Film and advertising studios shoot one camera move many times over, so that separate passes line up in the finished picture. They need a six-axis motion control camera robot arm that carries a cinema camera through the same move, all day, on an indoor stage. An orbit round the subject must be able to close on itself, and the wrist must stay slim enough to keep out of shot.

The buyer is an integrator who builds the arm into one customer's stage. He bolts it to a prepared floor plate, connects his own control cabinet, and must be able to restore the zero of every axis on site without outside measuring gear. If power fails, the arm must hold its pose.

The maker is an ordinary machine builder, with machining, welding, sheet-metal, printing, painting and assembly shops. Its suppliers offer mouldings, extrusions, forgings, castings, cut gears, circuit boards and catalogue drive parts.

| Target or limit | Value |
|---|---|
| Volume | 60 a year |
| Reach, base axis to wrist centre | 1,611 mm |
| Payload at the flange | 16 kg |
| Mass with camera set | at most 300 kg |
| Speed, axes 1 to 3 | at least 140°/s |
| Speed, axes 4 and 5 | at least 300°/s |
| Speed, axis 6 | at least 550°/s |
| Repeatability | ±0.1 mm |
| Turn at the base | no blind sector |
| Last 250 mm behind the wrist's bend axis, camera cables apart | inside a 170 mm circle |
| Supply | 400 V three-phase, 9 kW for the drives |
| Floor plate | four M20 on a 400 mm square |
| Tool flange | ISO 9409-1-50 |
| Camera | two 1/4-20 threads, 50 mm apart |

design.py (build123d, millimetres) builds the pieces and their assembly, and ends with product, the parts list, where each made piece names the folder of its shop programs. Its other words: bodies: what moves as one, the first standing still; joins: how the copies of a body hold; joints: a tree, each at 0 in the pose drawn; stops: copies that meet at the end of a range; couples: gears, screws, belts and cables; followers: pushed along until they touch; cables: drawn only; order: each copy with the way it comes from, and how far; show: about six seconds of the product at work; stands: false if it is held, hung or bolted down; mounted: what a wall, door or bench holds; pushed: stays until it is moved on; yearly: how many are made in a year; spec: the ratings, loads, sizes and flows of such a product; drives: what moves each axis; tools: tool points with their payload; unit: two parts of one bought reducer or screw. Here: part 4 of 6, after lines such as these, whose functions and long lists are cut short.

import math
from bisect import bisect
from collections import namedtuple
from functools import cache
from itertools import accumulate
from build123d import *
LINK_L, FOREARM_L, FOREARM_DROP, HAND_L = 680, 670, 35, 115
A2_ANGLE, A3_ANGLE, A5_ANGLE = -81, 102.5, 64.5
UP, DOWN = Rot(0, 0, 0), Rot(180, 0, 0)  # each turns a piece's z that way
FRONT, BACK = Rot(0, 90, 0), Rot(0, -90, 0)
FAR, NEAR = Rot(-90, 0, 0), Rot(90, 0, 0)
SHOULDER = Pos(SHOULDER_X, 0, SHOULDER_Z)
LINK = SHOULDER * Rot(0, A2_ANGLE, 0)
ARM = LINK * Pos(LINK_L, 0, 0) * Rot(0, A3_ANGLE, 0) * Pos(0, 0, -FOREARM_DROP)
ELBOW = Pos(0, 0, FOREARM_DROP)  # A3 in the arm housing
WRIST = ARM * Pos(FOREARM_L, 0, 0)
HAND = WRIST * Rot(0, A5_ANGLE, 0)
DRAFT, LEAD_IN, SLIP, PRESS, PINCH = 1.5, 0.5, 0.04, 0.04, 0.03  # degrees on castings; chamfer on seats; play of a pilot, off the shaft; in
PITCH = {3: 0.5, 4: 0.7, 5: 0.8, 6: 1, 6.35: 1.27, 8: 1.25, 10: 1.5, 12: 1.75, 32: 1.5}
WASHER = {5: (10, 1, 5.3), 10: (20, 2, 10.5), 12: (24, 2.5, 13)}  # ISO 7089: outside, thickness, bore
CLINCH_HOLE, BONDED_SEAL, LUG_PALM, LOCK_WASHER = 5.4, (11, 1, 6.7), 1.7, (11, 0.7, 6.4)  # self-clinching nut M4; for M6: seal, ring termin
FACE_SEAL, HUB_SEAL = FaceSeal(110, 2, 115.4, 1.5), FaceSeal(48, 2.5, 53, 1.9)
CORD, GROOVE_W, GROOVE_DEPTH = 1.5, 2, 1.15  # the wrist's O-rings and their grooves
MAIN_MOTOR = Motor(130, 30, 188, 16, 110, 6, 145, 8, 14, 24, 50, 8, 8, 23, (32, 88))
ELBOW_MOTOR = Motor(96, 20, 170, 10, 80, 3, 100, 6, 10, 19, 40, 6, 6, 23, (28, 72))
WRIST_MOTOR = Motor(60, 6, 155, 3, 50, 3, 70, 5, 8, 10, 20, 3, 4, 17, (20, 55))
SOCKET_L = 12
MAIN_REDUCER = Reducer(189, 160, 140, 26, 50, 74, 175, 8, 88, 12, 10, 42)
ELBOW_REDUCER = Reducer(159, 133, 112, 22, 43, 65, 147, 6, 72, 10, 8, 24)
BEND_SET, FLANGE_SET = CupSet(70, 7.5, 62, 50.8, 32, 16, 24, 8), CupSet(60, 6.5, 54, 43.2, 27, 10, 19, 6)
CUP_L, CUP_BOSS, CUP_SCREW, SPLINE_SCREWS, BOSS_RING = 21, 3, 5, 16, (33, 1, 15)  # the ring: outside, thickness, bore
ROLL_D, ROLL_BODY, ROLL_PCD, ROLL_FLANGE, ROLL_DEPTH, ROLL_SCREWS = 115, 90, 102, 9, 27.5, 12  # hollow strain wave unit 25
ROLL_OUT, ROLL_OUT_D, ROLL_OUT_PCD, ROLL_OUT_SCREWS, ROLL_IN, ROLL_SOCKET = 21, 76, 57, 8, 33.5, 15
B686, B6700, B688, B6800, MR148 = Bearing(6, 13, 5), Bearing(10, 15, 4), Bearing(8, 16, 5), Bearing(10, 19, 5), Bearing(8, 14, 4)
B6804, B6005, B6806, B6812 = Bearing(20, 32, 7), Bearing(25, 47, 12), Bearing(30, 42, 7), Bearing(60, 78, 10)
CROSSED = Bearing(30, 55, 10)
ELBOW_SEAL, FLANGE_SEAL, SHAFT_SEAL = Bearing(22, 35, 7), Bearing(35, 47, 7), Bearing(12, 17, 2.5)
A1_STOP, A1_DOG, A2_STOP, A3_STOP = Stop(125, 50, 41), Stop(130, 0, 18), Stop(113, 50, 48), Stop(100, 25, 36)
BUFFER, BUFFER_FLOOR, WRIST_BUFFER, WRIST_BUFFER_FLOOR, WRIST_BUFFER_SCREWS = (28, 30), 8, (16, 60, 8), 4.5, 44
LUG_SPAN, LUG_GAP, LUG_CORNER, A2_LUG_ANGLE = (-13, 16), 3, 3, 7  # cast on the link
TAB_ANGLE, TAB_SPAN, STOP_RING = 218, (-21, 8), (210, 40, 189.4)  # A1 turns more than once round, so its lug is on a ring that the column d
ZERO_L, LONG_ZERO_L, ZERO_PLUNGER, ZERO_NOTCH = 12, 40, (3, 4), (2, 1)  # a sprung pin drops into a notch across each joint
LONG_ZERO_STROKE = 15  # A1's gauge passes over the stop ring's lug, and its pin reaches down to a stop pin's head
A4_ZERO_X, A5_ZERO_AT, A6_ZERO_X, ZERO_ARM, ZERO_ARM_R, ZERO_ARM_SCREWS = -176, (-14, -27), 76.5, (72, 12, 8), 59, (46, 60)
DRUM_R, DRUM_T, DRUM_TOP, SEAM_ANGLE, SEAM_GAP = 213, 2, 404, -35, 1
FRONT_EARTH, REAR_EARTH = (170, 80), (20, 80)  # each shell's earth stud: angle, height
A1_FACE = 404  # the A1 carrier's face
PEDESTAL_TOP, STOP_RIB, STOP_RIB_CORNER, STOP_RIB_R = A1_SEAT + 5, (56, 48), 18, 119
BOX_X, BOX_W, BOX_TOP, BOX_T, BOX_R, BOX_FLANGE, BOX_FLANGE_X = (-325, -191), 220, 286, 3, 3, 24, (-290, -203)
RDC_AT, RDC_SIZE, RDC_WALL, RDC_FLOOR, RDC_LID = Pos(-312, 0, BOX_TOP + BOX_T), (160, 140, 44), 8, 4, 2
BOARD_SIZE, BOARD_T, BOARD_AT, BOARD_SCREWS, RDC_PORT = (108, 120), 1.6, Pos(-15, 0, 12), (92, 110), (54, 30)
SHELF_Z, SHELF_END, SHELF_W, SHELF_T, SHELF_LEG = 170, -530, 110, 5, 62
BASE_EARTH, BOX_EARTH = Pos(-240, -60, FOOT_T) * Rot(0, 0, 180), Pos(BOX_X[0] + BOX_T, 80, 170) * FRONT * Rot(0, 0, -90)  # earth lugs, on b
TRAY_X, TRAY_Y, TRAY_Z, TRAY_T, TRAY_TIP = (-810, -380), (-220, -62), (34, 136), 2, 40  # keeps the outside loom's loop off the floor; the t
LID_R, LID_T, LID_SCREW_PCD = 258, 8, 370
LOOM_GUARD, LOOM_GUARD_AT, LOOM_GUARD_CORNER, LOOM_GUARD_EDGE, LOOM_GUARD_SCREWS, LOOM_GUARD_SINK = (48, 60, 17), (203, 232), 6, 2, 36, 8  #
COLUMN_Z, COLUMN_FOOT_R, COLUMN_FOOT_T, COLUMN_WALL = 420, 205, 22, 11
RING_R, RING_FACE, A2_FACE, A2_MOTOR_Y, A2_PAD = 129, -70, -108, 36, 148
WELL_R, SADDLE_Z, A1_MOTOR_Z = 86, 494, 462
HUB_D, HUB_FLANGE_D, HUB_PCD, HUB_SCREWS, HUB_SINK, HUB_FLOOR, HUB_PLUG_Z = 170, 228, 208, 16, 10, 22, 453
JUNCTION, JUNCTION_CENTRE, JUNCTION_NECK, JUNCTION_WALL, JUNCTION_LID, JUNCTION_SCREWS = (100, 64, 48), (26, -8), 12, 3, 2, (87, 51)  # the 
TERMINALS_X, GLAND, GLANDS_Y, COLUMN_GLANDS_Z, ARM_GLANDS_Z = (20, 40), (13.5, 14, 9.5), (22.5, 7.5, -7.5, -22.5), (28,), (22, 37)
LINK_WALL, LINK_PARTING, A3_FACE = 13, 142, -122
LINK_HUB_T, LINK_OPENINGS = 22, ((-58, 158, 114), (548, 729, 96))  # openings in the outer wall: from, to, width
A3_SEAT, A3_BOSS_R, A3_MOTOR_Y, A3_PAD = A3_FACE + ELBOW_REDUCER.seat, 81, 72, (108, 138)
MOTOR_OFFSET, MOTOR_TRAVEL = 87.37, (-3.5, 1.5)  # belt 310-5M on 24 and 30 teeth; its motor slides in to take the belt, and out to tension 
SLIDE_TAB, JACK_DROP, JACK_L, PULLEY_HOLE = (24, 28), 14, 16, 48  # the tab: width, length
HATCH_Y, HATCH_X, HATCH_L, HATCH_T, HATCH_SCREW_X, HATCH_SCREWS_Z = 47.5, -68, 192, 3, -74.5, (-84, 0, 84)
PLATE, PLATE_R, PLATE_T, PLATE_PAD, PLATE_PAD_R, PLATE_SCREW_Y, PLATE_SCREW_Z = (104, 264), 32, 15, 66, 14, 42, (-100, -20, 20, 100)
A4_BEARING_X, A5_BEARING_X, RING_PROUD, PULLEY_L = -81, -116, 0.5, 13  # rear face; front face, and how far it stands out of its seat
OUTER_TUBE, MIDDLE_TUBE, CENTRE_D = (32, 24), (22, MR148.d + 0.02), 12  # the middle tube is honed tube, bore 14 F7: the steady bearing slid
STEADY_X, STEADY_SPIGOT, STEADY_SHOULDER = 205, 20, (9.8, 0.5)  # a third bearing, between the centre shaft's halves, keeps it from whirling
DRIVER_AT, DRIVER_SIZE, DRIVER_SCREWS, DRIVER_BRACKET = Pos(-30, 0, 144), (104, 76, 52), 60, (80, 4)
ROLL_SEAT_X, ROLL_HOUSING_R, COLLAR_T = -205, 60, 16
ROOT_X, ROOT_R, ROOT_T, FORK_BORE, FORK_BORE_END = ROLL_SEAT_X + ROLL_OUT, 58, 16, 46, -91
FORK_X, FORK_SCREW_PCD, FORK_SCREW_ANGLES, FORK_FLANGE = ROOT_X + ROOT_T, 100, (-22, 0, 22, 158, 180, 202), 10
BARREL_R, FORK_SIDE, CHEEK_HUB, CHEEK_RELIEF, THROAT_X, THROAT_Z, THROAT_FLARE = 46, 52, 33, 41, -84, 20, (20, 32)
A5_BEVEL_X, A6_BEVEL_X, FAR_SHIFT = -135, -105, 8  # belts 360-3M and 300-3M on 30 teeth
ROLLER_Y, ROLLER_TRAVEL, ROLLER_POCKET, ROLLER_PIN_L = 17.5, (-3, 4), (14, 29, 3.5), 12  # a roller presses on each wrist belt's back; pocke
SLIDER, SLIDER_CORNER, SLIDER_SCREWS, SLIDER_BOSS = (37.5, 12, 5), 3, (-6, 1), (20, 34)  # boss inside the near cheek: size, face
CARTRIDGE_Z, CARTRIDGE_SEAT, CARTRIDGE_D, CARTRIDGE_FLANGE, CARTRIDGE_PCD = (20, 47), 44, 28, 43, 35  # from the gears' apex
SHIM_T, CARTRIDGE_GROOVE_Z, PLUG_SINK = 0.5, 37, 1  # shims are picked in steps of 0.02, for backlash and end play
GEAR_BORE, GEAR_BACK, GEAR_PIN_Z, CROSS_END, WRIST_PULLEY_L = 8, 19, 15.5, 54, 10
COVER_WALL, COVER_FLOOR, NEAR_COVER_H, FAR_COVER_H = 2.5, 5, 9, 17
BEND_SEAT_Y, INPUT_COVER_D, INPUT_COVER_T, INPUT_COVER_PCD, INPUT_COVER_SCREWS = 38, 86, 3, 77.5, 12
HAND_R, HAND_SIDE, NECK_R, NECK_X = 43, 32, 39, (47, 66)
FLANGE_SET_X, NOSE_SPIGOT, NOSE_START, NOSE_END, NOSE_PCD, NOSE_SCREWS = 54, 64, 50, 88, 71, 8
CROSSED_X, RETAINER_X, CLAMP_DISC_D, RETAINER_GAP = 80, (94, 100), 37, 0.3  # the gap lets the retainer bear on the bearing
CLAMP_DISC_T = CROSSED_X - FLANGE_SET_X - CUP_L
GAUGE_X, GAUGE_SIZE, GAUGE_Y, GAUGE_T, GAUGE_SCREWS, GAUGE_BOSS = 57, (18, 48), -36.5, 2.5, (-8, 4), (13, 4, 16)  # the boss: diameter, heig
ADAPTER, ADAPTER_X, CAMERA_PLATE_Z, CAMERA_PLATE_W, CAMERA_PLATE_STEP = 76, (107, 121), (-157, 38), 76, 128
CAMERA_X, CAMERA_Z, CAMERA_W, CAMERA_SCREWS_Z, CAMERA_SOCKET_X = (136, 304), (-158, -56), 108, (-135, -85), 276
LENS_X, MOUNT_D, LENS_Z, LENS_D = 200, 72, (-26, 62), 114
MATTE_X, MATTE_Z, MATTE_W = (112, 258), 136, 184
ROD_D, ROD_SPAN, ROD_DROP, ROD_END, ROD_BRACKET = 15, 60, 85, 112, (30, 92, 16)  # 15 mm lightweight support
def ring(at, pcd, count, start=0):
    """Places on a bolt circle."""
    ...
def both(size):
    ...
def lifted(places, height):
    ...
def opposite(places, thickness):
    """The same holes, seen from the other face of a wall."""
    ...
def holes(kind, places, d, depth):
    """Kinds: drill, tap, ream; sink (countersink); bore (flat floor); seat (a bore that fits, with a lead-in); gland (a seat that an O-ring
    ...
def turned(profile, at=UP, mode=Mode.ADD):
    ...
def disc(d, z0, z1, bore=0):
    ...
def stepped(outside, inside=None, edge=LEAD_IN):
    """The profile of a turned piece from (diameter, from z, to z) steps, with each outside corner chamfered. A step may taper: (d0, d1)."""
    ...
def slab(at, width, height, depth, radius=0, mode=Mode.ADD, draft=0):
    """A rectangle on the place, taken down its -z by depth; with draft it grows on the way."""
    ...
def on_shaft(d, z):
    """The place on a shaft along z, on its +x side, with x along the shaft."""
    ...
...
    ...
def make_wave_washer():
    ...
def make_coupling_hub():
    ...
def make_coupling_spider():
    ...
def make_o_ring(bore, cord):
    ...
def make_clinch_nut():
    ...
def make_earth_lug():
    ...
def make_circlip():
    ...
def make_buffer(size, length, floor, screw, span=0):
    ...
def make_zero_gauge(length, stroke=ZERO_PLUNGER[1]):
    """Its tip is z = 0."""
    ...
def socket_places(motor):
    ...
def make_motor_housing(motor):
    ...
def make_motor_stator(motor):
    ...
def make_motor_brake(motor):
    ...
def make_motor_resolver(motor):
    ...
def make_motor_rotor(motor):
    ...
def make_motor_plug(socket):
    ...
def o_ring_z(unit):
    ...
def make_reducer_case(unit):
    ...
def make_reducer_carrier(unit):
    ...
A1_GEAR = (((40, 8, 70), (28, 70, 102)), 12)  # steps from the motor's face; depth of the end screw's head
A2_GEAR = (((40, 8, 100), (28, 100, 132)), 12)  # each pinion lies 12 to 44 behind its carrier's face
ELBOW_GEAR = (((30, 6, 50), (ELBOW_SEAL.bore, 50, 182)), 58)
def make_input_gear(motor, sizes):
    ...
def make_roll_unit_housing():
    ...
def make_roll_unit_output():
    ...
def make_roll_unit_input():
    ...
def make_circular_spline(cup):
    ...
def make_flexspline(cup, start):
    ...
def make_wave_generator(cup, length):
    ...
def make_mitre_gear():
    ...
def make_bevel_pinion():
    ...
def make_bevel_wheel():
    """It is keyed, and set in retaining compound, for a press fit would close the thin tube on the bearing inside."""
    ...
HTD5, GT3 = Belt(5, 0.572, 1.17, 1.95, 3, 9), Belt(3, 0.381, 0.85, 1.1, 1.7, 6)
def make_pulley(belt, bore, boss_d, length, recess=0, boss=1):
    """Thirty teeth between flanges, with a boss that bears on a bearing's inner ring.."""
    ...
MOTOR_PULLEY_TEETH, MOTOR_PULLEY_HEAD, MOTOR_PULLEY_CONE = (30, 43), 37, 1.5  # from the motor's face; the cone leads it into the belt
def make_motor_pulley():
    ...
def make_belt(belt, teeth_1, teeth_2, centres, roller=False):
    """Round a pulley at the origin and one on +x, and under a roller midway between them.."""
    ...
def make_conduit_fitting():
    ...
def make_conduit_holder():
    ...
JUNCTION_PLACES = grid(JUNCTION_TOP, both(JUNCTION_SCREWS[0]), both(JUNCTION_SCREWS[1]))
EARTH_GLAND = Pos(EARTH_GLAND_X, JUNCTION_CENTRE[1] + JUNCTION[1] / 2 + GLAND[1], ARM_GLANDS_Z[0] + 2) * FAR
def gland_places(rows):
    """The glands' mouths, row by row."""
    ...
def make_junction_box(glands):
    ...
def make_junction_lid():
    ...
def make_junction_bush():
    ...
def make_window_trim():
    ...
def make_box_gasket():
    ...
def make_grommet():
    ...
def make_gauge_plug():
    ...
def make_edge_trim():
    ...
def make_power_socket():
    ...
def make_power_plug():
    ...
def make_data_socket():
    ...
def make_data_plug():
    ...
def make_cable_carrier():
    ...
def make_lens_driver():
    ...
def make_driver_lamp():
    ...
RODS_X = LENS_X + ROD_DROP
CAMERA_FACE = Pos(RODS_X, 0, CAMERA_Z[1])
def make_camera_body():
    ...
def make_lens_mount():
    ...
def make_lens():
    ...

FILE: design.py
def make_matte_box():
    height, centre, stage = MATTE_X[1] - MATTE_X[0], Pos(sum(MATTE_X) / 2 - LENS_X, 0, 0), LENS_Z[1] + 26
    with BuildPart() as box:
        turned(disc(LENS_D + 8, LENS_Z[1] - 10, LENS_Z[1], LENS_D))
        slab(centre * Pos(4, 0, stage), height + 8, MATTE_W - 30, stage - LENS_Z[1], 6)  # filter stage
        for mode, wall in ((Mode.ADD, 0), (Mode.SUBTRACT, 3)):  # the hood
            with BuildSketch(Plane(centre).offset(stage), Plane(centre).offset(MATTE_Z), mode=Mode.PRIVATE) as ends:
                RectangleRounded(height - 2 * wall, MATTE_W - 2 * wall, 5 - wall)
            back, front = ends.sketch.faces().sort_by(Axis.Z)
            loft([scale(back, (1, (MATTE_W - 32) / MATTE_W, 1), about=centre.position, mode=Mode.PRIVATE), front], mode=mode)
        turned(disc(LENS_D - 10, LENS_Z[1], stage), mode=Mode.SUBTRACT)
        for y in both(70):  # filter tray grips
            slab(centre * Pos(-height / 2 - 4, y, stage - 6), 12, 24, 14, 2)
    return box.part


def make_lens_motor():
    with BuildPart() as motor:
        slab(Pos(8, 8, 30), 44, 44, 30, 8)
        turned(stepped([(26, -33, 1)], edge=2), Pos(20, 22, 0))
        turned(disc(ROD_D, 0, 30), mode=Mode.SUBTRACT)
        turned(disc(8, 29, 34), Pos(-8, 24, 0))
        turned(stepped([(32.4, 33, 39)]), Pos(-13, 24, 0))
    return motor.part


# ================================================================ where the units stand
A1_REDUCER, A2_REDUCER, A3_REDUCER = Pos(0, 0, A1_FACE) * DOWN, SHOULDER * Pos(0, A2_FACE, 0) * FAR, ARM * ELBOW * Pos(0, A3_FACE, 0) * FAR
A3_CARRIER = LINK * Pos(LINK_L, A3_FACE, 0) * FAR
A2_CARRIER = LINK * Pos(0, A2_FACE, 0) * FAR
MAIN_MOTORS_AT = [Pos(0, 0, A1_MOTOR_Z) * DOWN * Rot(0, 0, 90), A2_MOTOR_AT * DOWN]
ELBOW_MOTOR_AT = ARM * ELBOW * Pos(0, A3_MOTOR_Y, 0) * NEAR * Rot(0, 0, 90)
WRIST_MOTORS_AT = [ARM * Pos(x, 0, z) * FRONT for x, z in WRIST_MOTORS]
MAIN_PLUGS = [at * socket * Rot(0, 0, turn) for at, turn in ((MAIN_MOTORS_AT[0], 180), (MAIN_MOTORS_AT[1], 180)) for socket in socket_places(MAIN_MOTOR)]
MAIN_PLUGS += [ELBOW_MOTOR_AT * socket * Rot(0, 0, 180) for socket in socket_places(ELBOW_MOTOR)]
WRIST_PLUGS = [at * socket * Rot(0, 0, turn) for at, turn in zip(WRIST_MOTORS_AT, (-135, -45, -45)) for socket in socket_places(WRIST_MOTOR)]
SHAFTS, ROLL, BEND, MOUNT = ARM * FRONT, WRIST * FRONT, WRIST * FAR, HAND * FRONT  # z along A4, A4, A5 and A6
ROLL_UNIT, FLANGE_GEAR = ROLL * Pos(0, 0, ROLL_SEAT_X), MOUNT * Pos(0, 0, FLANGE_SET_X) * DOWN
CARTRIDGES = [WRIST * Pos(A5_BEVEL_X, FAR_SHIFT, 0) * FAR, WRIST * Pos(A6_BEVEL_X, 0, 0) * NEAR, WRIST * NEAR, MOUNT]
CROSS_SHAFTS = [*CARTRIDGES[:3], MOUNT * Rot(0, 0, -A5_ANGLE)]  # the last has rolled round its mate as the hand bent
CARTRIDGE_BEARINGS = [at * Pos(0, 0, z) for at in CARTRIDGES for z in (CARTRIDGE_Z[0], CARTRIDGE_Z[1] - B6800.width)] + [BEND * Pos(0, 0, COVER_BEARING_Y)]
SHAFT_SEALS = [at * Pos(0, 0, z) * DOWN for at, z in (*((at, CARTRIDGE_SEAL_Z + SHAFT_SEAL.width) for at in CARTRIDGES), (BEND, CAP_TOP))]
KEYED_ENDS = [*CROSS_SHAFTS, BEND * Pos(0, 0, FAR_SHIFT)]  # shaft ends with a key, a washer and a screw
PULLEYS_AT = [at * Pos(0, 0, CARTRIDGE_Z[1]) for at in (*CARTRIDGES[:3], KEYED_ENDS[4])]
CENTRE_GEAR = WRIST * Pos(A6_BEVEL_X, 0, 0) * BACK
PINS_AT = [at * Pos(0, 7, GEAR_PIN_Z) * NEAR for at in (*CROSS_SHAFTS, CENTRE_GEAR)]
SHORT_KEYS = [at * on_shaft(*CROSS_KEYS[0][:2]) for at in KEYED_ENDS] + [BEND * on_shaft(*INPUT_KEYS[0][:2]), SHAFTS * on_shaft(*CENTRE_KEYS[0][:2])]
*LONG_KEYS, WHEEL_KEY = [SHAFTS * on_shaft(d, z) for d, z, _ in OUTER_KEYS + MIDDLE_KEYS]
COUPLING_AT = SHAFTS * Pos(0, 0, COUPLING_X)
TUBE_BEARINGS = [SHAFTS * Pos(0, 0, z) for z in (MIDDLE_X[0], ROOT_BEARING_X)]
CENTRE_BEARINGS = [SHAFTS * Pos(0, 0, z) for z in (MIDDLE_X[0], CENTRE_X[2])]
SHELLS_AT = [Rot(0, 0, SEAM_ANGLE + turn) for turn in (0, 180)]
FITTINGS, ARM_JUNCTION = [PORTS_AT[0], ARM * FITTINGS_AT[0]], FITTINGS_AT[1] * Rot(0, 0, 180)
JUNCTIONS = [PORTS_AT[1], ARM * ARM_JUNCTION]
STOP_PINS = [*A1_PINS, *A2_PINS, ARM * A3_PIN, DOG_AT]
BUFFERED = [(1, 1), (2, 0), (3, 0), (4, 1), (5, 0), (5, 1)]  # the pin and the flank of each buffer
BUFFERS = [STOP_PINS[pin - 1] * STOP_FLANKS[flank] for pin, flank in BUFFERED]
A1_GAUGE = A1_ZERO_AT * Pos(0, 0, -HUB_UNDER) * DOWN
ZERO_GAUGES = [*(LINK * at * Pos(0, 0, LUG_GAP / 2) * DOWN for at in LUG_ZEROS), ROLL * radial(90, ROOT_R + 0.5, A4_ZERO_X),
               WRIST * A5_ZERO_PLACE * Pos(0, 0, HAND_SIDE + 0.5 - FORK_SIDE), MOUNT * radial(90, NECK_R - ZERO_L - ZERO_PLUNGER[1], A6_ZERO_X)]  # A2 to A6
LID_AT = Pos(0, 0, COLUMN_Z - LID_T)
SLIDERS = [WRIST * at * Pos(0, ROLLER_Y, 0) * Rot(0, 0, 90) for at in BELT_FLOORS]
ROLLERS = lifted(SLIDERS, SLIDER[2] + 1)
FACE_SEALS = lifted([A1_REDUCER], -FACE_SEAL.depth / 2) + lifted(MAIN_MOTORS_AT, FACE_SEAL.depth / 2)
CLINCH_NUTS = opposite([hole.place for hole in BOX_NUT_HOLES + LID_NUT_HOLES], BOX_T)
SHELL_EARTHS = [at * radial(angle, DRUM_R - 0.05, z) * Rot(0, 180, 0) for at, (angle, z) in zip(SHELLS_AT, (FRONT_EARTH, REAR_EARTH))]
LID_SCREWS = lifted(LID_PLACES, LID_T)
LID_EARTH = LID_SCREWS.pop(3) * Rot(0, 0, -90)  # one of the lid's screws holds its earth lug

EARTHS = [BASE_EARTH, LINK * LINK_EARTH, BOX_EARTH, *SHELL_EARTHS, ARM * ARM_EARTH, LID_EARTH]
LOOM_GUARD_PLACE = polar(Pos(0, 0, COLUMN_Z), *LOOM_GUARD_AT)
A2_WASHERS, A3_WASHERS = (opposite(carrier_places(unit, at), LINK_HUB_T) for unit, at in ((MAIN_REDUCER, A2_CARRIER), (ELBOW_REDUCER, A3_CARRIER)))
MOTOR_FLANGE_PLACES = [place for at in WRIST_MOTORS_AT for place in opposite(motor_places(WRIST_MOTOR, at), WRIST_MOTOR.flange)]
SLIDE_WASHERS = [ARM * at * place for at in SLIDES_AT for place in SLIDE_PLACES]
ROD_BRACKET_AT, LENS_AT, LENS_MOTOR_AT = HAND * CAMERA_FACE, HAND * Pos(LENS_X, 0, 0), HAND * Pos(RODS_X, -ROD_SPAN / 2, -3)


def within(frame, places, lift=0):
    return [frame * place for place in lifted(places, lift)]


def end_screw(at, gear):
    return [at * Pos(0, 0, gear[0][-1][2] - gear[1])]


def shell_screws(at, spots):
    return [at * radial(angle, DRUM_R + DRUM_T, z) for angle, z in spots]


CAP, BUTTON, SUNK, GRUB = "ISO4762", "ISO7380", "ISO10642", "ISO4026"
# Screws in gearing and on turning parts are grade 12.9. All screws get thread locker, and the plugs sealant.
# The wrist's four gear rooms are half filled through their plugs with semi-fluid lithium EP grease, NLGI 00; the roll unit comes sealed and filled.
SCREWS = {  # standard, diameter, length, body, where each bears
    "A1 case screw": (CAP, 8, 40, "base", case_places(MAIN_REDUCER, A1_REDUCER * Pos(0, 0, MAIN_REDUCER.heads) * DOWN)),
    "A1 oil plug": (GRUB, 10, 10, "base", lifted([A1_PLUG], -3)),
    "Earth screw": (CAP, 6, 12, None, lifted(EARTHS[:-1], LUG_PALM + LOCK_WASHER[1])),
    "Front seam screw": (BUTTON, 5, 8, "base", shell_screws(SHELLS_AT[0], SHELL_SCREWS[4:])),
    "Rear seam screw": (BUTTON, 5, 8, "base", shell_screws(SHELLS_AT[1], SHELL_SCREWS[4:])),
    "Curb screw": (BUTTON, 5, 12, "base", lifted(CURB_PLACES, DRUM_T)),
    "Box foot screw": (CAP, 6, 12, "base", lifted(BOX_FOOT_PLACES, BOX_T)),
    "Power socket screw": (CAP, 4, 10, "base", lifted(POWER_PLACES, 4)),
    "Shelf screw": (CAP, 6, 16, "base", lifted(SHELF_PLACES, SHELF_T)),
    "Carrier screw": (CAP, 6, 16, "base", lifted(CHAIN_PLACES, SHELF_T + TRAY_T)),
    "Box lid screw": (BUTTON, 4, 8, "base", lifted(BOX_LID_PLACES, BOX_T)),
    "Resolver box screw": (BUTTON, 4, 10, "base", within(RDC_AT, RDC_PLACES, RDC_FLOOR)),
    "Board screw": (CAP, 3, 8, "base", within(RDC_AT, BOARD_PLACES, BOARD_T)),
    "Resolver lid screw": (BUTTON, 4, 10, "base", within(RDC_AT, RDC_LID_PLACES, RDC_LID)),
    "Pedestal clamp screw": (CAP, 5, 16, "base", lifted(PEDESTAL_CLAMP_PLACES, 6)),
    "Lid clamp screw": (CAP, 5, 12, "column", within(LID_AT, LID_CLAMP_PLACES, 6)),
    "Hub screw": (CAP, 8, 20, "column", lifted(HUB_PLACES, -HUB_UNDER - HUB_SINK)),
    "Hub oil plug": (GRUB, 8, 8, "column", within(Pos(0, 0, COLUMN_Z), [HUB_PLUG], -1.5)),
    "Turning lid screw": (CAP, 6, 16, "column", LID_SCREWS),
    "Lid earth screw": (CAP, 6, 20, "column", lifted([LID_EARTH], LUG_PALM + LOCK_WASHER[1])),
    "Loom guard screw": (CAP, 5, 16, "column", within(LOOM_GUARD_PLACE, LOOM_GUARD_PLACES, -LOOM_GUARD_SINK)),
    "Junction lid screw": (BUTTON, 4, 10, None, [place for at in JUNCTIONS for place in within(at, JUNCTION_PLACES, JUNCTION_LID)]),
    "A1 carrier screw": (CAP, 12, 40, "column", carrier_places(MAIN_REDUCER, Pos(0, 0, A1_FACE + HUB_FLOOR))),
    "A1 gear screw": (CAP, 8, 60, "A1 rotor", end_screw(MAIN_MOTORS_AT[0], A1_GEAR)),
    "A1 motor screw": (CAP, 8, 30, "column", opposite(motor_places(MAIN_MOTOR, MAIN_MOTORS_AT[0]), MAIN_MOTOR.flange)),
    "A2 case screw": (CAP, 8, 40, "column", case_places(MAIN_REDUCER, A2_REDUCER * Pos(0, 0, MAIN_REDUCER.heads) * DOWN)),
    "A2 oil plug": (GRUB, 10, 10, "column", lifted(A2_PLUGS[:1], -1)),
    "A2 gear screw": (CAP, 8, 90, "A2 rotor", end_screw(MAIN_MOTORS_AT[1], A2_GEAR)),
    "A2 motor screw": (CAP, 8, 30, "column", opposite(motor_places(MAIN_MOTOR, MAIN_MOTORS_AT[1]), MAIN_MOTOR.flange)),
    "Stop screw": (CAP, 6, 16, None, lifted(BUFFERS, BUFFER_FLOOR)),
    "Holder screw": (CAP, 5, 16, "link", within(LINK, HOLDER_PLACES, 6)),
    "A2 carrier screw": (CAP, 12, 40, "link", lifted(A2_WASHERS, WASHER[12][1])),
    "A3 carrier screw": (CAP, 10, 40, "link", lifted(A3_WASHERS, WASHER[10][1])),
    "A3 case screw": (CAP, 6, 35, "arm", case_places(ELBOW_REDUCER, A3_REDUCER * Pos(0, 0, ELBOW_REDUCER.heads) * DOWN)),
    "A3 oil plug": (GRUB, 8, 8, "arm", within(ARM, A3_PLUGS, -1.5)),
    "A3 gear screw": (CAP, 6, 100, "A3 rotor", lifted(end_screw(ELBOW_MOTOR_AT, ELBOW_GEAR), BONDED_SEAL[1])),
    "A3 motor screw": (CAP, 6, 20, "arm", opposite(motor_places(ELBOW_MOTOR, ELBOW_MOTOR_AT), ELBOW_MOTOR.flange)),
    "Driver screw": (CAP, 5, 10, "arm", within(ARM, DRIVER_PLACES, DRIVER_BRACKET[1])),
    "Driver bracket screw": (CAP, 5, 12, "arm", within(ARM, DRIVER_BRACKET_PLACES, DRIVER_BRACKET[1])),
    "Motor plate screw": (CAP, 6, 25, "arm", within(ARM, PLATE_PLACES, PLATE_T)),
    "Belt motor screw": (CAP, 5, 12, "arm", MOTOR_FLANGE_PLACES[:8]),
    "Slide screw": (CAP, 5, 16, "arm", lifted(SLIDE_WASHERS, WASHER[5][1])),
    "Jack screw": (GRUB, 5, JACK_L, "arm", within(ARM, JACKS)),
    "Hatch screw": (BUTTON, 4, 10, "arm", within(ARM, HATCH_PLACES, HATCH_T)),
    "A6 motor screw": (CAP, 5, 16, "arm", MOTOR_FLANGE_PLACES[8:]),
    "A4 pulley screw": (CAP, 4, 25, "A4 rotor", lifted(WRIST_MOTORS_AT[:1], MOTOR_PULLEY_HEAD)),
    "A5 pulley screw": (CAP, 4, 25, "A5 rotor", lifted(WRIST_MOTORS_AT[1:2], MOTOR_PULLEY_HEAD)),
    "Collar screw": (CAP, 6, 30, "arm", within(ARM, COLLAR_PLACES, COLLAR_T)),
    "Roll unit screw": (CAP, 4, 16, "arm", within(ROLL, ROLL_PLACES, ROLL_FLANGE)),
    "Gauge arm screw": (SUNK, 4, 16, "arm", within(ROLL * ZERO_ARM_AT, ZERO_ARM_PLACES, ZERO_ARM[2])),
    "Root hub screw": (CAP, 4, 16, "fork", within(ROLL, ROOT_PLACES, -ROOT_SINK)),
    "Fork screw": (CAP, 5, 20, "fork", within(WRIST, opposite(FORK_PLACES, FORK_FLANGE))),
    "Wrist buffer screw": (BUTTON, 4, 12, "fork", within(WRIST, WRIST_BUFFER_PLACES, WRIST_BUFFER_FLOOR)),
    "Fork cartridge screw": (SUNK, 3, 8, "fork", [place for at in CARTRIDGES[:3] for place in cartridge_places(at * Pos(0, 0, CARTRIDGE_Z[1]))]),
    "Hand cartridge screw": (SUNK, 3, 8, "hand", cartridge_places(MOUNT * Pos(0, 0, CARTRIDGE_Z[1]))),
    "Bend cup screw": (CAP, CUP_SCREW, 10, "hand", ring(HAND * CUP_AT * Pos(0, 0, CUP_BOSS + BOSS_RING[1]), BEND_SET.boss_pcd, BEND_SET.boss_n, 22.5)),
    "Bend spline screw": (SUNK, 3, 20, "fork", within(BEND, BEND_SPLINE_PLACES)),
    "Input cover screw": (SUNK, 3, 8, "fork", within(WRIST, INPUT_COVER_PLACES, INPUT_COVER_T)),
    "Bearing cap screw": (SUNK, 3, 8, "fork", within(BEND, CAP_PLACES)),
    "Fork grease plug": (GRUB, 6, 6, "fork", within(WRIST, FORK_PLUGS, -PLUG_SINK) + within(BEND, [COVER_PLUG], -PLUG_SINK)),
    "Hand grease plug": (GRUB, 6, 6, "hand", within(HAND, HAND_PLUGS, -PLUG_SINK) + within(MOUNT, NOSE_PLUGS, -PLUG_SINK)),
    "End screw": (BUTTON, 4, 8, None, lifted(KEYED_ENDS, CROSS_END + 1)),
    "Slider screw": (CAP, 3, 10, "fork", within(WRIST, SLIDER_PLACES, SLIDER[2])),
    "Belt cover screw": (CAP, 3, 10, "fork", within(WRIST, NEAR_COVER_PLACES + FAR_COVER_PLACES, COVER_FLOOR)),
    "Gauge plate screw": (SUNK, 3, 6, "hand", within(HAND * GAUGE_AT, GAUGE_PLACES, GAUGE_T)),
    "Flange cup screw": (CAP, CUP_SCREW, 16, "flange", within(MOUNT, BOSS_PLACES, CLAMP_DISC_T + CUP_BOSS)),
    "Flange spline screw": (CAP, 3, 12, "hand", within(MOUNT, FLANGE_SPLINE_PLACES, FLANGE_SET.width)),
    "Nose screw": (CAP, 3, 35, "hand", within(MOUNT, RETAINER_PLACES)),
    "Mount screw": (CAP, 6, 25, "flange", within(MOUNT, FLANGE_PLACES, CAMERA_PLATE_STEP - HAND_L)),
    "Camera screw": (CAP, 6.35, 16, "flange", within(MOUNT, CAMERA_PLACES, -CAMERA_SINK)),
    "Rod bracket screw": (CAP, 5, 25, "flange", within(ROD_BRACKET_AT, ROD_BRACKET_PLACES)),
    "Rod screw": (GRUB, 5, 8, "flange", within(ROD_BRACKET_AT, ROD_SCREW_PLACES, 8 - (ROD_BRACKET[0] - ROD_D) / 2)),
}


def screws(name):
    standard, d, length, _, places = SCREWS[name]
    return [place * make_screw(standard, d, length) for place in places]


def copies(piece, places):
    return [place * piece for place in places]


if __name__ == "__main__":
    assembly = Compound(children=[
        UP * make_base_frame(),  # Base frame-1
        SHELLS_AT[0] * make_front_drum_shell(),  # Front drum shell-1
        SHELLS_AT[1] * make_rear_drum_shell(),  # Rear drum shell-1
        *copies(make_seam_strip(), SHELLS_AT),  # Seam strip
        *copies(make_edge_trim(), lifted(SHELLS_AT, DRUM_TOP)),  # Edge trim
        SHELLS_AT[1] * make_window_trim(),  # Window trim-1
        SHELLS_AT[1] * make_box_gasket(),  # Box gasket-1
        *copies(make_earth_lug(), EARTHS),  # Earth lug
        *copies(make_ring(*LOCK_WASHER), lifted(EARTHS, LUG_PALM)),  # Earth washer
        *copies(make_nut(6, 10, 5.2), opposite([BOX_EARTH], BOX_T) + opposite(SHELL_EARTHS, DRUM_T + 0.05)),  # Earth nut
        UP * make_connector_box(),  # Connector box-1
        UP * make_box_lid(),  # Box lid-1
        *copies(make_clinch_nut(), CLINCH_NUTS),  # Clinch nut
        UP * make_carrier_shelf(),  # Carrier shelf-1
        *copies(make_nut(6, 10, 5.2), opposite(SHELF_PLACES, BOX_T)),  # Shelf nut
        UP * make_cable_carrier(),  # Cable carrier-1
        UP * make_cable_tray(),  # Cable tray-1
        POWER_AT * make_power_socket(),  # Power socket-1
        POWER_AT * make_power_plug(),  # Power plug-1
        DATA_AT * make_data_socket(),  # Data socket-1
        DATA_AT * Pos(0, 0, -BOX_T) * DOWN * make_nut(23, 27, 4),  # Data socket nut-1
        DATA_AT * make_data_plug(),  # Data plug-1
        RDC_AT * make_resolver_box(),  # Resolver box-1
        RDC_AT * Pos(RDC_PORT[0], 0, 0) * make_grommet(),  # Grommet-1
        RDC_AT * BOARD_AT * make_resolver_board(),  # Resolver board-1
        RDC_AT * make_resolver_lid(),  # Resolver lid-1

        *copies(make_reducer_case(MAIN_REDUCER), [A1_REDUCER, A2_REDUCER]),  # Main reducer case
        *copies(make_reducer_carrier(MAIN_REDUCER), [A1_REDUCER, A2_CARRIER]),  # Main reducer carrier
        MAIN_MOTORS_AT[0] * make_input_gear(MAIN_MOTOR, A1_GEAR),  # Main reducer short input gear-1
        MAIN_MOTORS_AT[1] * make_input_gear(MAIN_MOTOR, A2_GEAR),  # Main reducer input gear-1
        *copies(make_o_ring(MAIN_REDUCER.pilot - 5, 3), lifted([A1_REDUCER, A2_REDUCER], o_ring_z(MAIN_REDUCER))),  # Main O-ring
        *copies(make_o_ring(*FACE_SEAL[:2]), FACE_SEALS),  # Face O-ring
        *copies(make_motor_housing(MAIN_MOTOR), MAIN_MOTORS_AT),  # Main motor housing
        *copies(make_motor_stator(MAIN_MOTOR), MAIN_MOTORS_AT),  # Main motor stator
        *copies(make_motor_rotor(MAIN_MOTOR), MAIN_MOTORS_AT),  # Main motor rotor
        *copies(make_motor_brake(MAIN_MOTOR), MAIN_MOTORS_AT),  # Main motor brake
        *copies(make_motor_resolver(MAIN_MOTOR), MAIN_MOTORS_AT),  # Main motor resolver
        *copies(make_motor_plug(MAIN_MOTOR.socket), MAIN_PLUGS),  # Large motor plug
        UP * make_column(),  # Column-1
        Pos(0, 0, COLUMN_Z) * make_column_hub(),  # Column hub-1
        LID_AT * make_turning_lid(),  # Turning lid-1
        LOOM_GUARD_PLACE * make_loom_guard(),  # Loom guard-1
        Pos(0, 0, PEDESTAL_TOP) * Rot(0, 0, TAB_ANGLE) * make_stop_ring(),  # Stop ring-1
        *copies(make_stop_pin(), STOP_PINS),  # Stop pin
        *copies(make_buffer(BUFFER, A2_STOP.buffer, BUFFER_FLOOR, 6), BUFFERS[:4]),  # Buffer
        *copies(make_buffer(BUFFER, A3_STOP.buffer, BUFFER_FLOOR, 6), BUFFERS[4:]),  # Short buffer
        A1_GAUGE * make_zero_gauge(LONG_ZERO_L, LONG_ZERO_STROKE),  # Long zero gauge-1
        *copies(make_zero_gauge(ZERO_L), ZERO_GAUGES),  # Zero gauge
        A2_PLUGS[1] * make_drain_plug(),  # A2 drain plug-1
        *copies(make_conduit_fitting(), FITTINGS),  # Conduit fitting
        JUNCTIONS[0] * make_junction_box(gland_places(COLUMN_GLANDS_Z)),  # Column junction box-1
        JUNCTIONS[1] * make_junction_box([*gland_places(ARM_GLANDS_Z), EARTH_GLAND]),  # Arm junction box-1
        *copies(make_junction_bush(), JUNCTIONS),  # Junction bush
        *copies(make_junction_lid(), JUNCTIONS),  # Junction lid

        LINK * make_link_arm(),  # Link arm-1
        *copies(make_o_ring(*HUB_SEAL[:2]), lifted([A2_CARRIER, A3_CARRIER], -HUB_SEAL.depth / 2)),  # Hub O-ring
        *copies(make_ring(*WASHER[12]), A2_WASHERS),  # A2 washer
        *copies(make_ring(*WASHER[10]), A3_WASHERS),  # A3 washer
        *copies(make_conduit_holder(), [LINK * HOLDER_AT, *PEDESTAL_CLAMPS, *within(LID_AT, LID_CLAMPS)]),  # Cable clamp

        ARM * make_arm_housing(),  # Arm housing-1
        A3_REDUCER * make_reducer_case(ELBOW_REDUCER),  # Elbow reducer case-1
        A3_CARRIER * make_reducer_carrier(ELBOW_REDUCER),  # Elbow reducer carrier-1
        ELBOW_MOTOR_AT * make_input_gear(ELBOW_MOTOR, ELBOW_GEAR),  # Elbow reducer input gear-1
        A3_REDUCER * Pos(0, 0, o_ring_z(ELBOW_REDUCER)) * make_o_ring(ELBOW_REDUCER.pilot - 5, 3),  # Elbow O-ring-1
        *copies(make_ring(*BONDED_SEAL), end_screw(ELBOW_MOTOR_AT, ELBOW_GEAR)),  # Gear screw seal
        ARM * A3_SEAT_AT * Pos(0, 0, -A3_SUMP - ELBOW_SEAL.width) * make_lip_seal(ELBOW_SEAL),  # Elbow seal-1
        ELBOW_MOTOR_AT * make_motor_housing(ELBOW_MOTOR),  # Elbow motor housing-1
        ELBOW_MOTOR_AT * make_motor_stator(ELBOW_MOTOR),  # Elbow motor stator-1
        ELBOW_MOTOR_AT * make_motor_rotor(ELBOW_MOTOR),  # Elbow motor rotor-1
        ELBOW_MOTOR_AT * make_motor_brake(ELBOW_MOTOR),  # Elbow motor brake-1
        ELBOW_MOTOR_AT * make_motor_resolver(ELBOW_MOTOR),  # Elbow motor resolver-1
        ARM * make_driver_bracket(),  # Driver bracket-1
        ARM * DRIVER_AT * make_lens_driver(),  # Lens driver-1
        ARM * DRIVER_AT * Pos(-8, -DRIVER_SIZE[1] / 2, 28) * NEAR * make_driver_lamp(),  # Driver lamp-1
        ARM * make_motor_plate(),  # Motor plate-1
        *copies(make_pin(6, 16), within(ARM, PLATE_DOWELS, -9)),  # Plate dowel
        *copies(make_motor_housing(WRIST_MOTOR), WRIST_MOTORS_AT),  # Wrist motor housing
        *copies(make_motor_stator(WRIST_MOTOR), WRIST_MOTORS_AT),  # Wrist motor stator
        *copies(make_motor_rotor(WRIST_MOTOR), WRIST_MOTORS_AT),  # Wrist motor rotor
        *copies(make_motor_brake(WRIST_MOTOR), WRIST_MOTORS_AT),  # Wrist motor brake
        *copies(make_motor_resolver(WRIST_MOTOR), WRIST_MOTORS_AT),  # Wrist motor resolver
        *copies(make_motor_plug(WRIST_MOTOR.socket), WRIST_PLUGS),  # Small motor plug
        *copies(make_motor_slide(), within(ARM, SLIDES_AT)),  # Motor slide
        *copies(make_ring(*WASHER[5]), SLIDE_WASHERS),  # Motor washer
        ARM * HATCH_AT * make_belt_hatch(),  # Belt hatch-1
        *copies(make_motor_pulley(), WRIST_MOTORS_AT[:2]),  # Motor pulley

        SHAFTS * Pos(0, 0, A4_BEARING_X) * DOWN * make_pulley(HTD5, B6806.bore, 33.5, PULLEY_L),  # Outer tube pulley-1
        SHAFTS * Pos(0, 0, A5_BEARING_X) * make_pulley(HTD5, B6804.bore, 23.5, PULLEY_L, 0, RING_PROUD),  # Middle tube pulley-1
        *copies(make_belt(HTD5, 30, 24, MOTOR_OFFSET), [ARM * Pos(A4_BEARING_X - 7, 0, 0) * FRONT, ARM * Pos(A5_BEARING_X + 7, 0, 0) * BACK]),  # Motor belt
        SHAFTS * make_guard_tube(),  # Guard tube-1
        SHAFTS * make_outer_tube(),  # Outer tube-1
        SHAFTS * Pos(0, 0, A4_PULLEY_END - 1.5) * make_circlip(),  # Circlip-1
        SHAFTS * Pos(0, 0, A4_BEARING_X) * make_inner_ring(B6806),  # Outer tube bearing inner-1
        SHAFTS * Pos(0, 0, A4_BEARING_X) * make_outer_ring(B6806),  # Outer tube bearing outer-1
        SHAFTS * make_middle_tube(),  # Middle tube-1
        *copies(make_inner_ring(B6804), TUBE_BEARINGS),  # Middle tube bearing inner
        *copies(make_outer_ring(B6804), TUBE_BEARINGS),  # Middle tube bearing outer
        SHAFTS * Pos(0, 0, FLOAT_X) * make_wave_washer(),  # Wave washer-1
        SHAFTS * make_centre_shaft(),  # Centre shaft-1
        SHAFTS * make_rear_centre_shaft(),  # Rear centre shaft-1
        SHAFTS * SHAFT_PIN * DOWN * make_ring(PIN_D, CENTRE_D, 1.5),  # Shaft pin-1
        *copies(make_inner_ring(B6700), CENTRE_BEARINGS),  # Centre bearing inner
        *copies(make_outer_ring(B6700), CENTRE_BEARINGS),  # Centre bearing outer
        SHAFTS * Pos(0, 0, STEADY_X) * make_inner_ring(MR148),  # Steady bearing inner-1
        SHAFTS * Pos(0, 0, STEADY_X) * make_outer_ring(MR148),  # Steady bearing outer-1
        SHAFTS * make_gear_spacer(),  # Gear spacer-1
        *copies(make_coupling_hub(), [COUPLING_AT, COUPLING_AT * DOWN]),  # Coupling hub
        COUPLING_AT * make_coupling_spider(),  # Coupling spider-1
        WHEEL_KEY * make_key(MIDDLE_KEYS[1][2]),  # Wheel key-1
        *copies(make_key(10), LONG_KEYS),  # Long key
        *copies(make_key(6), SHORT_KEYS),  # Short key

        ROLL * make_wrist_housing(),  # Wrist housing-1
        ROLL * ZERO_ARM_AT * make_gauge_arm(),  # Gauge arm-1
        ROLL_UNIT * make_roll_unit_housing(),  # Roll unit housing-1
        ROLL_UNIT * make_roll_unit_output(),  # Roll unit output-1
        ROLL_UNIT * make_roll_unit_input(),  # Roll unit input-1
        ROLL * make_root_hub(),  # Root hub-1
        ROLL * Pos(0, 0, ROOT_GROOVE_X + GROOVE_W / 2) * make_o_ring(43, CORD),  # Root O-ring-1
        WRIST * make_fork(),  # Fork-1
        *copies(make_buffer(WRIST_BUFFER[:2], WRIST_BUFFER[2], WRIST_BUFFER_FLOOR, 4, WRIST_BUFFER_SCREWS), within(WRIST, WRIST_BUFFERS)),  # Wrist buffer
        ROLL * Pos(0, 0, A5_BEVEL_X) * DOWN * make_bevel_wheel(),  # Bevel wheel-1
        WRIST * Pos(A5_BEVEL_X, 0, 0) * FAR * make_bevel_pinion(),  # Bevel pinion-1
        *copies(make_mitre_gear(), [*CROSS_SHAFTS[1:], CENTRE_GEAR]),  # Mitre gear
        *copies(make_ring(PIN_D, 14, 1.5), PINS_AT),  # Gear pin
        *copies(make_cartridge(), CARTRIDGES),  # Cartridge
        *copies(make_mesh_shim(), lifted(CARTRIDGES, CARTRIDGE_SEAT)),  # Mesh shim
        *copies(make_o_ring(25, CORD), lifted(CARTRIDGES, CARTRIDGE_GROOVE_Z + GROOVE_W / 2)),  # Cartridge O-ring
        *copies(make_lip_seal(SHAFT_SEAL), SHAFT_SEALS),  # Shaft seal
        *copies(make_cross_shaft(), CROSS_SHAFTS),  # Cross shaft
        *copies(make_inner_spacer(), CARTRIDGES),  # Inner spacer
        *copies(make_inner_ring(B6800), CARTRIDGE_BEARINGS),  # Shaft bearing inner
        *copies(make_outer_ring(B6800), CARTRIDGE_BEARINGS),  # Shaft bearing outer
        *copies(make_pulley(GT3, B6800.bore, SHOULDER_D, WRIST_PULLEY_L, 3), PULLEYS_AT),  # Wrist pulley
        *copies(make_ring(12, 1, 4.3), lifted(KEYED_ENDS, CROSS_END)),  # End washer
        PULLEYS_AT[0] * Pos(0, 0, 5.5) * make_belt(GT3, 30, 30, -A5_BEVEL_X, True),  # Far belt-1
        PULLEYS_AT[1] * Pos(0, 0, 5.5) * make_belt(GT3, 30, 30, -A6_BEVEL_X, True),  # Near belt-1
        *copies(make_tension_slider(), SLIDERS),  # Tension slider
        *copies(make_pin(B686.bore, ROLLER_PIN_L), SLIDERS),  # Roller pin
        *copies(make_ring(8, 1, 6.1), lifted(ROLLERS, -1)),  # Roller shim
        *copies(make_inner_ring(B686), ROLLERS),  # Roller inner
        *copies(make_outer_ring(B686), ROLLERS),  # Roller outer
        WRIST * NEAR_SIDE * make_near_belt_cover(),  # Near belt cover-1
        WRIST * FAR_SIDE * make_far_belt_cover(),  # Far belt cover-1
        WRIST * A5_ZERO_PLACE * make_gauge_plug(),  # Gauge plug-1
        BEND * make_trunnion(),  # Trunnion-1
        BEND * make_input_cover(),  # Input cover-1
        BEND * Pos(0, 0, COVER_GROOVE_Y + GROOVE_W / 2) * make_o_ring(67, CORD),  # Cover O-ring-1
        BEND * make_bearing_cap(),  # Bearing cap-1
        BEND * Pos(0, 0, CAP_Y) * make_ring(SHOULDER_D, COVER_TOP - CAP_Y, B6800.bore + SLIP),  # Seal sleeve-1
        BEND * make_input_shaft(),  # Input shaft-1
        BEND * Pos(0, 0, BEND_SEAT_Y) * make_circular_spline(BEND_SET),  # Bend circular spline-1
        HAND * FAR * Pos(0, 0, BEND_SEAT_Y) * make_flexspline(BEND_SET, 22.5),  # Bend flexspline-1
        HAND * CUP_AT * Pos(0, 0, CUP_BOSS) * make_boss_ring(),  # Boss ring-1
        BEND * Pos(0, 0, BEND_SEAT_Y) * make_wave_generator(BEND_SET, COVER_BEARING_Y - BEND_SEAT_Y),  # Bend wave generator-1
        BEND * Pos(0, 0, CUP_Y - 3) * make_inner_ring(B688),  # Pilot bearing inner-1
        BEND * Pos(0, 0, CUP_Y - 3) * make_outer_ring(B688),  # Pilot bearing outer-1
        BEND * Pos(0, 0, BEND_BEARING_Y) * make_inner_ring(B6812),  # Far hand bearing inner-1
        BEND * Pos(0, 0, BEND_BEARING_Y) * make_outer_ring(B6812),  # Far hand bearing outer-1
        BEND * Pos(0, 0, -HAND_SIDE) * make_inner_ring(B6005),  # Near hand bearing inner-1
        BEND * Pos(0, 0, -HAND_SIDE) * make_outer_ring(B6005),  # Near hand bearing outer-1

        HAND * make_hand_housing(),  # Hand housing-1
        HAND * GAUGE_AT * make_gauge_plate(),  # Gauge plate-1
        MOUNT * make_nose(),  # Nose-1
        MOUNT * Pos(0, 0, NOSE_GROOVE_X + GROOVE_W / 2) * make_o_ring(61, CORD),  # Nose O-ring-1
        MOUNT * Pos(0, 0, NOSE_SEAL_X + GROOVE_DEPTH / 2) * make_o_ring(CROSSED.d, CORD),  # Retainer O-ring-1
        MOUNT * make_retainer(),  # Retainer-1
        FLANGE_GEAR * make_circular_spline(FLANGE_SET),  # Flange circular spline-1
        FLANGE_GEAR * make_flexspline(FLANGE_SET, 0),  # Flange flexspline-1
        CROSS_SHAFTS[3] * Pos(0, 0, FLANGE_SET_X) * DOWN * make_wave_generator(FLANGE_SET, FLANGE_SET_X - CARTRIDGE_Z[1]),  # Flange wave generator-1
        MOUNT * Pos(0, 0, CROSSED_X) * make_inner_ring(CROSSED),  # Flange bearing inner-1
        MOUNT * Pos(0, 0, CROSSED_X) * make_outer_ring(CROSSED),  # Flange bearing outer-1
        MOUNT * Pos(0, 0, RETAINER_X[1]) * DOWN * make_lip_seal(FLANGE_SEAL),  # Flange seal-1
        MOUNT * make_clamp_disc(),  # Clamp disc-1
        MOUNT * Pos(0, 0, CROSSED_X) * make_flange_shim(),  # Flange shim-1
        MOUNT * make_tool_flange(),  # Tool flange-1

        MOUNT * FLANGE_DOWEL * Pos(0, 0, -8) * make_pin(6, 12),  # Flange dowel-1
        MOUNT * make_camera_adapter(),  # Camera adapter-1
        MOUNT * make_camera_plate(),  # Camera plate-1
        HAND * make_camera_body(),  # Camera-1
        LENS_AT * make_lens_mount(),  # Lens mount-1
        LENS_AT * make_lens(),  # Lens-1
        LENS_AT * make_matte_box(),  # Matte box-1
        ROD_BRACKET_AT * make_rod_bracket(),  # Rod bracket-1
        *copies(make_pin(ROD_D, ROD_END - CAMERA_Z[1]), within(ROD_BRACKET_AT, ROD_PLACES, -ROD_BRACKET[2])),  # Rod
        LENS_MOTOR_AT * make_lens_motor(),  # Lens motor-1

        *screws("A1 case screw"),  # A1 case screw
        *screws("A1 oil plug"),  # A1 oil plug
        *screws("Earth screw"),  # Earth screw
        *screws("Front seam screw"),  # Front seam screw
        *screws("Rear seam screw"),  # Rear seam screw
        *screws("Curb screw"),  # Curb screw
        *screws("Box foot screw"),  # Box foot screw
        *screws("Power socket screw"),  # Power socket screw
        *screws("Shelf screw"),  # Shelf screw
        *screws("Carrier screw"),  # Carrier screw
        *screws("Box lid screw"),  # Box lid screw
        *screws("Resolver box screw"),  # Resolver box screw
        *screws("Board screw"),  # Board screw
        *screws("Resolver lid screw"),  # Resolver lid screw
        *screws("Pedestal clamp screw"),  # Pedestal clamp screw
        *screws("Lid clamp screw"),  # Lid clamp screw
        *screws("Hub screw"),  # Hub screw
        *screws("Hub oil plug"),  # Hub oil plug
        *screws("Turning lid screw"),  # Turning lid screw
        *screws("Lid earth screw"),  # Lid earth screw
        *screws("Loom guard screw"),  # Loom guard screw
        *screws("Junction lid screw"),  # Junction lid screw
        *screws("A1 carrier screw"),  # A1 carrier screw
        *screws("A1 gear screw"),  # A1 gear screw
        *screws("A1 motor screw"),  # A1 motor screw
        *screws("A2 case screw"),  # A2 case screw
        *screws("A2 oil plug"),  # A2 oil plug
        *screws("A2 gear screw"),  # A2 gear screw
        *screws("A2 motor screw"),  # A2 motor screw
        *screws("Stop screw"),  # Stop screw
        *screws("Holder screw"),  # Holder screw
        *screws("A2 carrier screw"),  # A2 carrier screw
        *screws("A3 carrier screw"),  # A3 carrier screw
        *screws("A3 case screw"),  # A3 case screw
        *screws("A3 oil plug"),  # A3 oil plug
        *screws("A3 gear screw"),  # A3 gear screw
        *screws("A3 motor screw"),  # A3 motor screw
        *screws("Driver screw"),  # Driver screw
        *screws("Driver bracket screw"),  # Driver bracket screw
        *screws("Motor plate screw"),  # Motor plate screw
        *screws("Belt motor screw"),  # Belt motor screw
        *screws("Slide screw"),  # Slide screw
        *screws("Jack screw"),  # Jack screw
        *screws("Hatch screw"),  # Hatch screw
        *screws("A6 motor screw"),  # A6 motor screw
        *screws("A4 pulley screw"),  # A4 pulley screw
        *screws("A5 pulley screw"),  # A5 pulley screw
        *screws("Collar screw"),  # Collar screw
        *screws("Roll unit screw"),  # Roll unit screw
        *screws("Gauge arm screw"),  # Gauge arm screw
        *screws("Root hub screw"),  # Root hub screw
        *screws("Fork screw"),  # Fork screw
        *screws("Wrist buffer screw"),  # Wrist buffer screw
        *screws("Fork cartridge screw"),  # Fork cartridge screw
        *screws("Hand cartridge screw"),  # Hand cartridge screw
        *screws("Bend cup screw"),  # Bend cup screw
        *screws("Bend spline screw"),  # Bend spline screw
        *screws("Input cover screw"),  # Input cover screw
        *screws("Bearing cap screw"),  # Bearing cap screw
        *screws("Fork grease plug"),  # Fork grease plug
        *screws("Hand grease plug"),  # Hand grease plug
        *screws("End screw"),  # End screw
        *screws("Slider screw"),  # Slider screw
        *screws("Belt cover screw"),  # Belt cover screw
        *screws("Gauge plate screw"),  # Gauge plate screw
        *screws("Flange cup screw"),  # Flange cup screw
        *screws("Flange spline screw"),  # Flange spline screw
        *screws("Nose screw"),  # Nose screw
        *screws("Mount screw"),  # Mount screw
        *screws("Camera screw"),  # Camera screw
        *screws("Rod bracket screw"),  # Rod bracket screw
        *screws("Rod screw"),  # Rod screw
    ])


# ================================================================ the product
BLACK, BRIGHT, STEEL, DARK, EARTH_GREEN = "#17171a paint", "aluminium", "bright steel", "blackened steel", "#6f9a1e plastic"
ALU, CAST_ALU, SHEET_ALU, SHAFT_STEEL = "aluminium 6061-T6", "aluminium A356", "aluminium 5052-H32", "steel C45"


def threads(features):
    """The tapped holes among a piece's holes."""
    return [{"male": False, "d": h.d, "pitch": PITCH[h.d], "from": list(h.place.position), "to": list((h.place * Pos(0, 0, -h.depth)).position)} for h in features if h.kind == "tap"]


def thread(place, d, pitch, z0, z1, male=False):
    return {"male": male, "d": d, "pitch": pitch, "from": list((place * Pos(0, 0, z0)).position), "to": list((place * Pos(0, 0, z1)).position)}


def made(name, material, finish):
    return {name: {"folder": name.lower().replace(" ", "_"), "material": material, "finish": finish}}


def bought(name, title, material, finish, grams, threads=None, **more):
    return {name: {"bought": title, "material": material, "finish": finish, "grams": grams, **({"threads": threads} if threads else {}), **more}}


def bearing_pieces(name, title, grams):
    return bought(f"{name} inner", title, "bearing steel", STEEL, 0.35 * grams) | bought(f"{name} outer", title, "bearing steel", STEEL, 0.65 * grams)


def motor_pieces(name, motor, title, grams):
    sockets = [thread(place, motor.socket, 1, SOCKET_L, 2, True) for place in socket_places(motor)]
    return (bought(f"{name} housing", title, "aluminium", BLACK, 0.32 * grams, sockets) | bought(f"{name} stator", title, "copper", "copper", 0.36 * grams)
            | bought(f"{name} rotor", title, "steel", STEEL, 0.18 * grams, threads(holes("tap", Pos(0, 0, motor.shaft_l), motor.end_screw, 3 * motor.end_screw)))
            | bought(f"{name} brake", title, "steel", DARK, 0.12 * grams) | bought(f"{name} resolver", title, "steel", "grey steel", 0.02 * grams))


def reducer_pieces(name, unit, motor, title, grams):
    taps = threads(holes("tap", carrier_places(unit, DOWN), unit.carrier_screw, 20))
    return (bought(f"{name} case", title, "ductile iron", BLACK, 0.38 * grams) | bought(f"{name} carrier", title, "alloy steel", "grey steel", 0.55 * grams, taps)
            | bought(f"{name} input gear", title, "case-hardened steel", STEEL, 0.07 * grams))


def cup_pieces(name, title, grams):
    return (bought(f"{name} circular spline", title, "ductile iron", "grey steel", 0.45 * grams) | bought(f"{name} flexspline", title, "alloy steel", STEEL, 0.2 * grams)
            | bought(f"{name} wave generator", title, "bearing steel", STEEL, 0.35 * grams))


def o_ring(name, size, grams):
    return bought(name, f"ORING {size}", "rubber NBR", "black rubber", grams)


MAIN_TITLE = "two-stage cycloidal reducer, size 100, 121 to 1, 1,000 N m, with seal and main bearings for a tilting moment of 2,800 N m, 5,600 N m in an emergency stop"
COUPLING_TITLE = "backlash-free jaw coupling 20 x 30, 5 N m, keyed clamp hubs, bores 10"
ROLL_TITLE, CAMERA_TITLE = "strain wave reducer, hollow unit 25, 80 to 1, 63 N m, sealed and greased, input keyway cut to order 3 P9", "digital cinema camera, 14 V 60 W, PL mount with breech-lock clamp"
JUNCTION_TITLE = "junction box 100 x 64 x 50, IP66, with a 630 V 24 A terminal block and cable glands for 4 to 9 mm"
DRIVER_TITLE, POWER_TITLE = "lens motor driver, three channels, 24 V", "heavy-duty connector size 24 B, 24 poles and earth, 500 V 16 A"
PIECES = (
    made("Base frame", "cast iron", BLACK) | made("Front drum shell", "steel DC01", BLACK) | made("Rear drum shell", "steel DC01", BLACK) | made("Seam strip", "mild steel S235", BLACK)
    | made("Connector box", SHEET_ALU, BLACK) | made("Box lid", SHEET_ALU, BLACK) | made("Carrier shelf", "mild steel S235", BLACK) | made("Cable tray", SHEET_ALU, BLACK)
    | made("Resolver box", ALU, BLACK) | made("Resolver lid", SHEET_ALU, BLACK) | made("Resolver board", "FR4", "green plastic")
    | made("Column", "ductile iron", BLACK) | made("Column hub", "ductile iron", DARK) | made("Turning lid", SHEET_ALU, BLACK)
    | made("Link arm", CAST_ALU, BLACK) | made("Stop ring", "structural steel S355", DARK) | made("Arm housing", CAST_ALU, BLACK) | made("Motor plate", ALU, BLACK) | made("Driver bracket", SHEET_ALU, BLACK)
    | made("Outer tube", SHAFT_STEEL, STEEL) | made("Middle tube", SHAFT_STEEL, STEEL) | made("Centre shaft", SHAFT_STEEL, STEEL) | made("Rear centre shaft", SHAFT_STEEL, STEEL)
    | made("Wrist housing", ALU, BLACK) | made("Root hub", "aluminium 7075-T6", BLACK) | made("Fork", CAST_ALU, BLACK)
    | made("Cartridge", SHAFT_STEEL, STEEL) | made("Cross shaft", SHAFT_STEEL, STEEL) | made("Inner spacer", SHAFT_STEEL, STEEL)
    | made("Trunnion", SHAFT_STEEL, STEEL) | made("Input cover", "aluminium 7075-T6", BRIGHT) | made("Input shaft", SHAFT_STEEL, STEEL)
    | made("Near belt cover", "PA12", BLACK) | made("Far belt cover", "PA12", BLACK) | made("Hand housing", "aluminium 7075-T6", BLACK) | made("Gauge plate", ALU, BRIGHT)
    | made("Nose", "aluminium 7075-T6", BLACK) | made("Retainer", "aluminium 7075-T6", BLACK) | made("Clamp disc", SHAFT_STEEL, STEEL) | made("Tool flange", "alloy steel 42CrMo4", DARK)
    | made("Camera adapter", ALU, BRIGHT) | made("Camera plate", ALU, BRIGHT) | made("Rod bracket", ALU, BLACK)
    | made("Stop pin", "alloy steel 42CrMo4", DARK) | made("Guard tube", "aluminium 6063-T6", BRIGHT) | made("Gear spacer", SHAFT_STEEL, STEEL)
    | made("Boss ring", "spring steel", DARK) | made("Tension slider", "aluminium 7075-T6", BRIGHT) | made("Gauge arm", ALU, BLACK) | made("Loom guard", ALU, BLACK)
    | made("Motor slide", "mild steel S235", DARK) | made("Belt hatch", SHEET_ALU, BLACK) | made("Bearing cap", "aluminium 7075-T6", BRIGHT) | made("Mesh shim", "steel DC01", STEEL) | made("Flange shim", "steel DC01", STEEL)

    | motor_pieces("Main motor", MAIN_MOTOR, "AC servo motor 400 V, 2.8 kW, 9 N m, 26 N m peak, 3,300 rpm, with shaft seal, 24 V brake, resolver and thermal protector", 12500)
    | motor_pieces("Elbow motor", ELBOW_MOTOR, "AC servo motor 400 V, 1.5 kW, 4.3 N m, 12 N m peak, 3,400 rpm, with 24 V brake, resolver and thermal protector", 6000)
    | motor_pieces("Wrist motor", WRIST_MOTOR, "AC servo motor 400 V, 0.6 kW, 1.4 N m, 4.2 N m peak, 6,000 rpm, with 24 V brake, resolver and thermal protector", 2100)
    | reducer_pieces("Main reducer", MAIN_REDUCER, MAIN_MOTOR, MAIN_TITLE, 10200) | bought("Main reducer short input gear", MAIN_TITLE, "case-hardened steel", STEEL, 560)
    | reducer_pieces("Elbow reducer", ELBOW_REDUCER, ELBOW_MOTOR, "two-stage cycloidal reducer, size 42, 126 to 1, 412 N m, with main bearings and seal", 6700)
    | bought("Roll unit housing", ROLL_TITLE, "alloy steel", BLACK, 1428) | bought("Roll unit input", ROLL_TITLE, "alloy steel", STEEL, 200)
    | bought("Roll unit output", ROLL_TITLE, "bearing steel", DARK, 420, threads(holes("tap", ring(Pos(0, 0, ROLL_OUT), ROLL_OUT_PCD, ROLL_OUT_SCREWS, 22.5), 4, 7)))
    | cup_pieces("Bend", "strain wave reducer, high-torque cup set 20, 100 to 1, 52 N m", 270)
    | cup_pieces("Flange", "strain wave reducer, high-torque cup set 17, 50 to 1, 21 N m", 150)
    | bought("Mitre gear", "mitre gear, module 1, 20 teeth, hardened and lapped, bore 8", "alloy steel", STEEL, 15) | bought("Bevel pinion", "bevel pinion, module 1, 20 teeth, hardened and lapped, bore 8", "alloy steel", STEEL, 16)
    | bought("Bevel wheel", "bevel wheel, module 1, 40 teeth, hardened and lapped, bore 20 F7, keyway 3 P9", "alloy steel", STEEL, 90)
    | bought("Coupling hub", COUPLING_TITLE, "aluminium", BRIGHT, 9) | bought("Coupling spider", COUPLING_TITLE, "TPU", "red plastic", 2)
    | bought("Motor pulley", "timing pulley HTD 5M, 24 teeth, long hub, bore 10, keyway 3 P9", "aluminium", BRIGHT, 55)
    | bought("Outer tube pulley", "timing pulley HTD 5M, 30 teeth, bore 30, keyway cut to order 3 P9", "aluminium", BRIGHT, 32)
    | bought("Middle tube pulley", "timing pulley HTD 5M, 30 teeth, bore 20, keyway cut to order 3 P9", "aluminium", BRIGHT, 45)
    | bought("Wrist pulley", "timing pulley GT3 3M, 30 teeth, bore 10, keyway 3 P9", "aluminium", BRIGHT, 13)
    | bought("Motor belt", "timing belt HTD 310-5M, 9 wide", "rubber", "black rubber", 10, flexible=True)
    | bought("Far belt", "timing belt GT3 360-3M, 6 wide", "rubber", "black rubber", 5, flexible=True) | bought("Near belt", "timing belt GT3 300-3M, 6 wide", "rubber", "black rubber", 4, flexible=True)
    | bearing_pieces("Outer tube bearing", "thin section bearing 30 x 42 x 7, sealed", 26) | bearing_pieces("Middle tube bearing", "ball bearing 6804 2RS, 20 x 32 x 7, sealed", 19) | bearing_pieces("Centre bearing", "thin section bearing 10 x 15 x 4, sealed", 2)
    | bearing_pieces("Shaft bearing", "ball bearing 6800 2RS, 10 x 19 x 5, sealed", 5) | bearing_pieces("Pilot bearing", "BEARING 688", 4)
    | bearing_pieces("Near hand bearing", "ball bearing 6005 2RS, 25 x 47 x 12, sealed, 6.55 kN static", 80) | bearing_pieces("Steady bearing", "ball bearing MR148 2RS, 8 x 14 x 4, sealed", 2)
    | bearing_pieces("Roller", "BEARING 686", 2.7) | bought("Roller shim", "precision spacer 6 x 8 x 1", "steel", STEEL, 0.2)
    | bearing_pieces("Far hand bearing", "thin section bearing 60 x 78 x 10, sealed, 11.4 kN", 104) | bearing_pieces("Flange bearing", "crossed roller bearing 30 x 55 x 10, 8.36 kN", 120)
    | bought("Wave washer", "wave spring washer for bearing 6201, 31.6 x 26.4 x 0.4, 50 N", "spring steel", DARK, 0.74, flexible=True) | bought("Circlip", "external circlip DIN 471 30 x 1.5", "spring steel", DARK, 3, flexible=True)
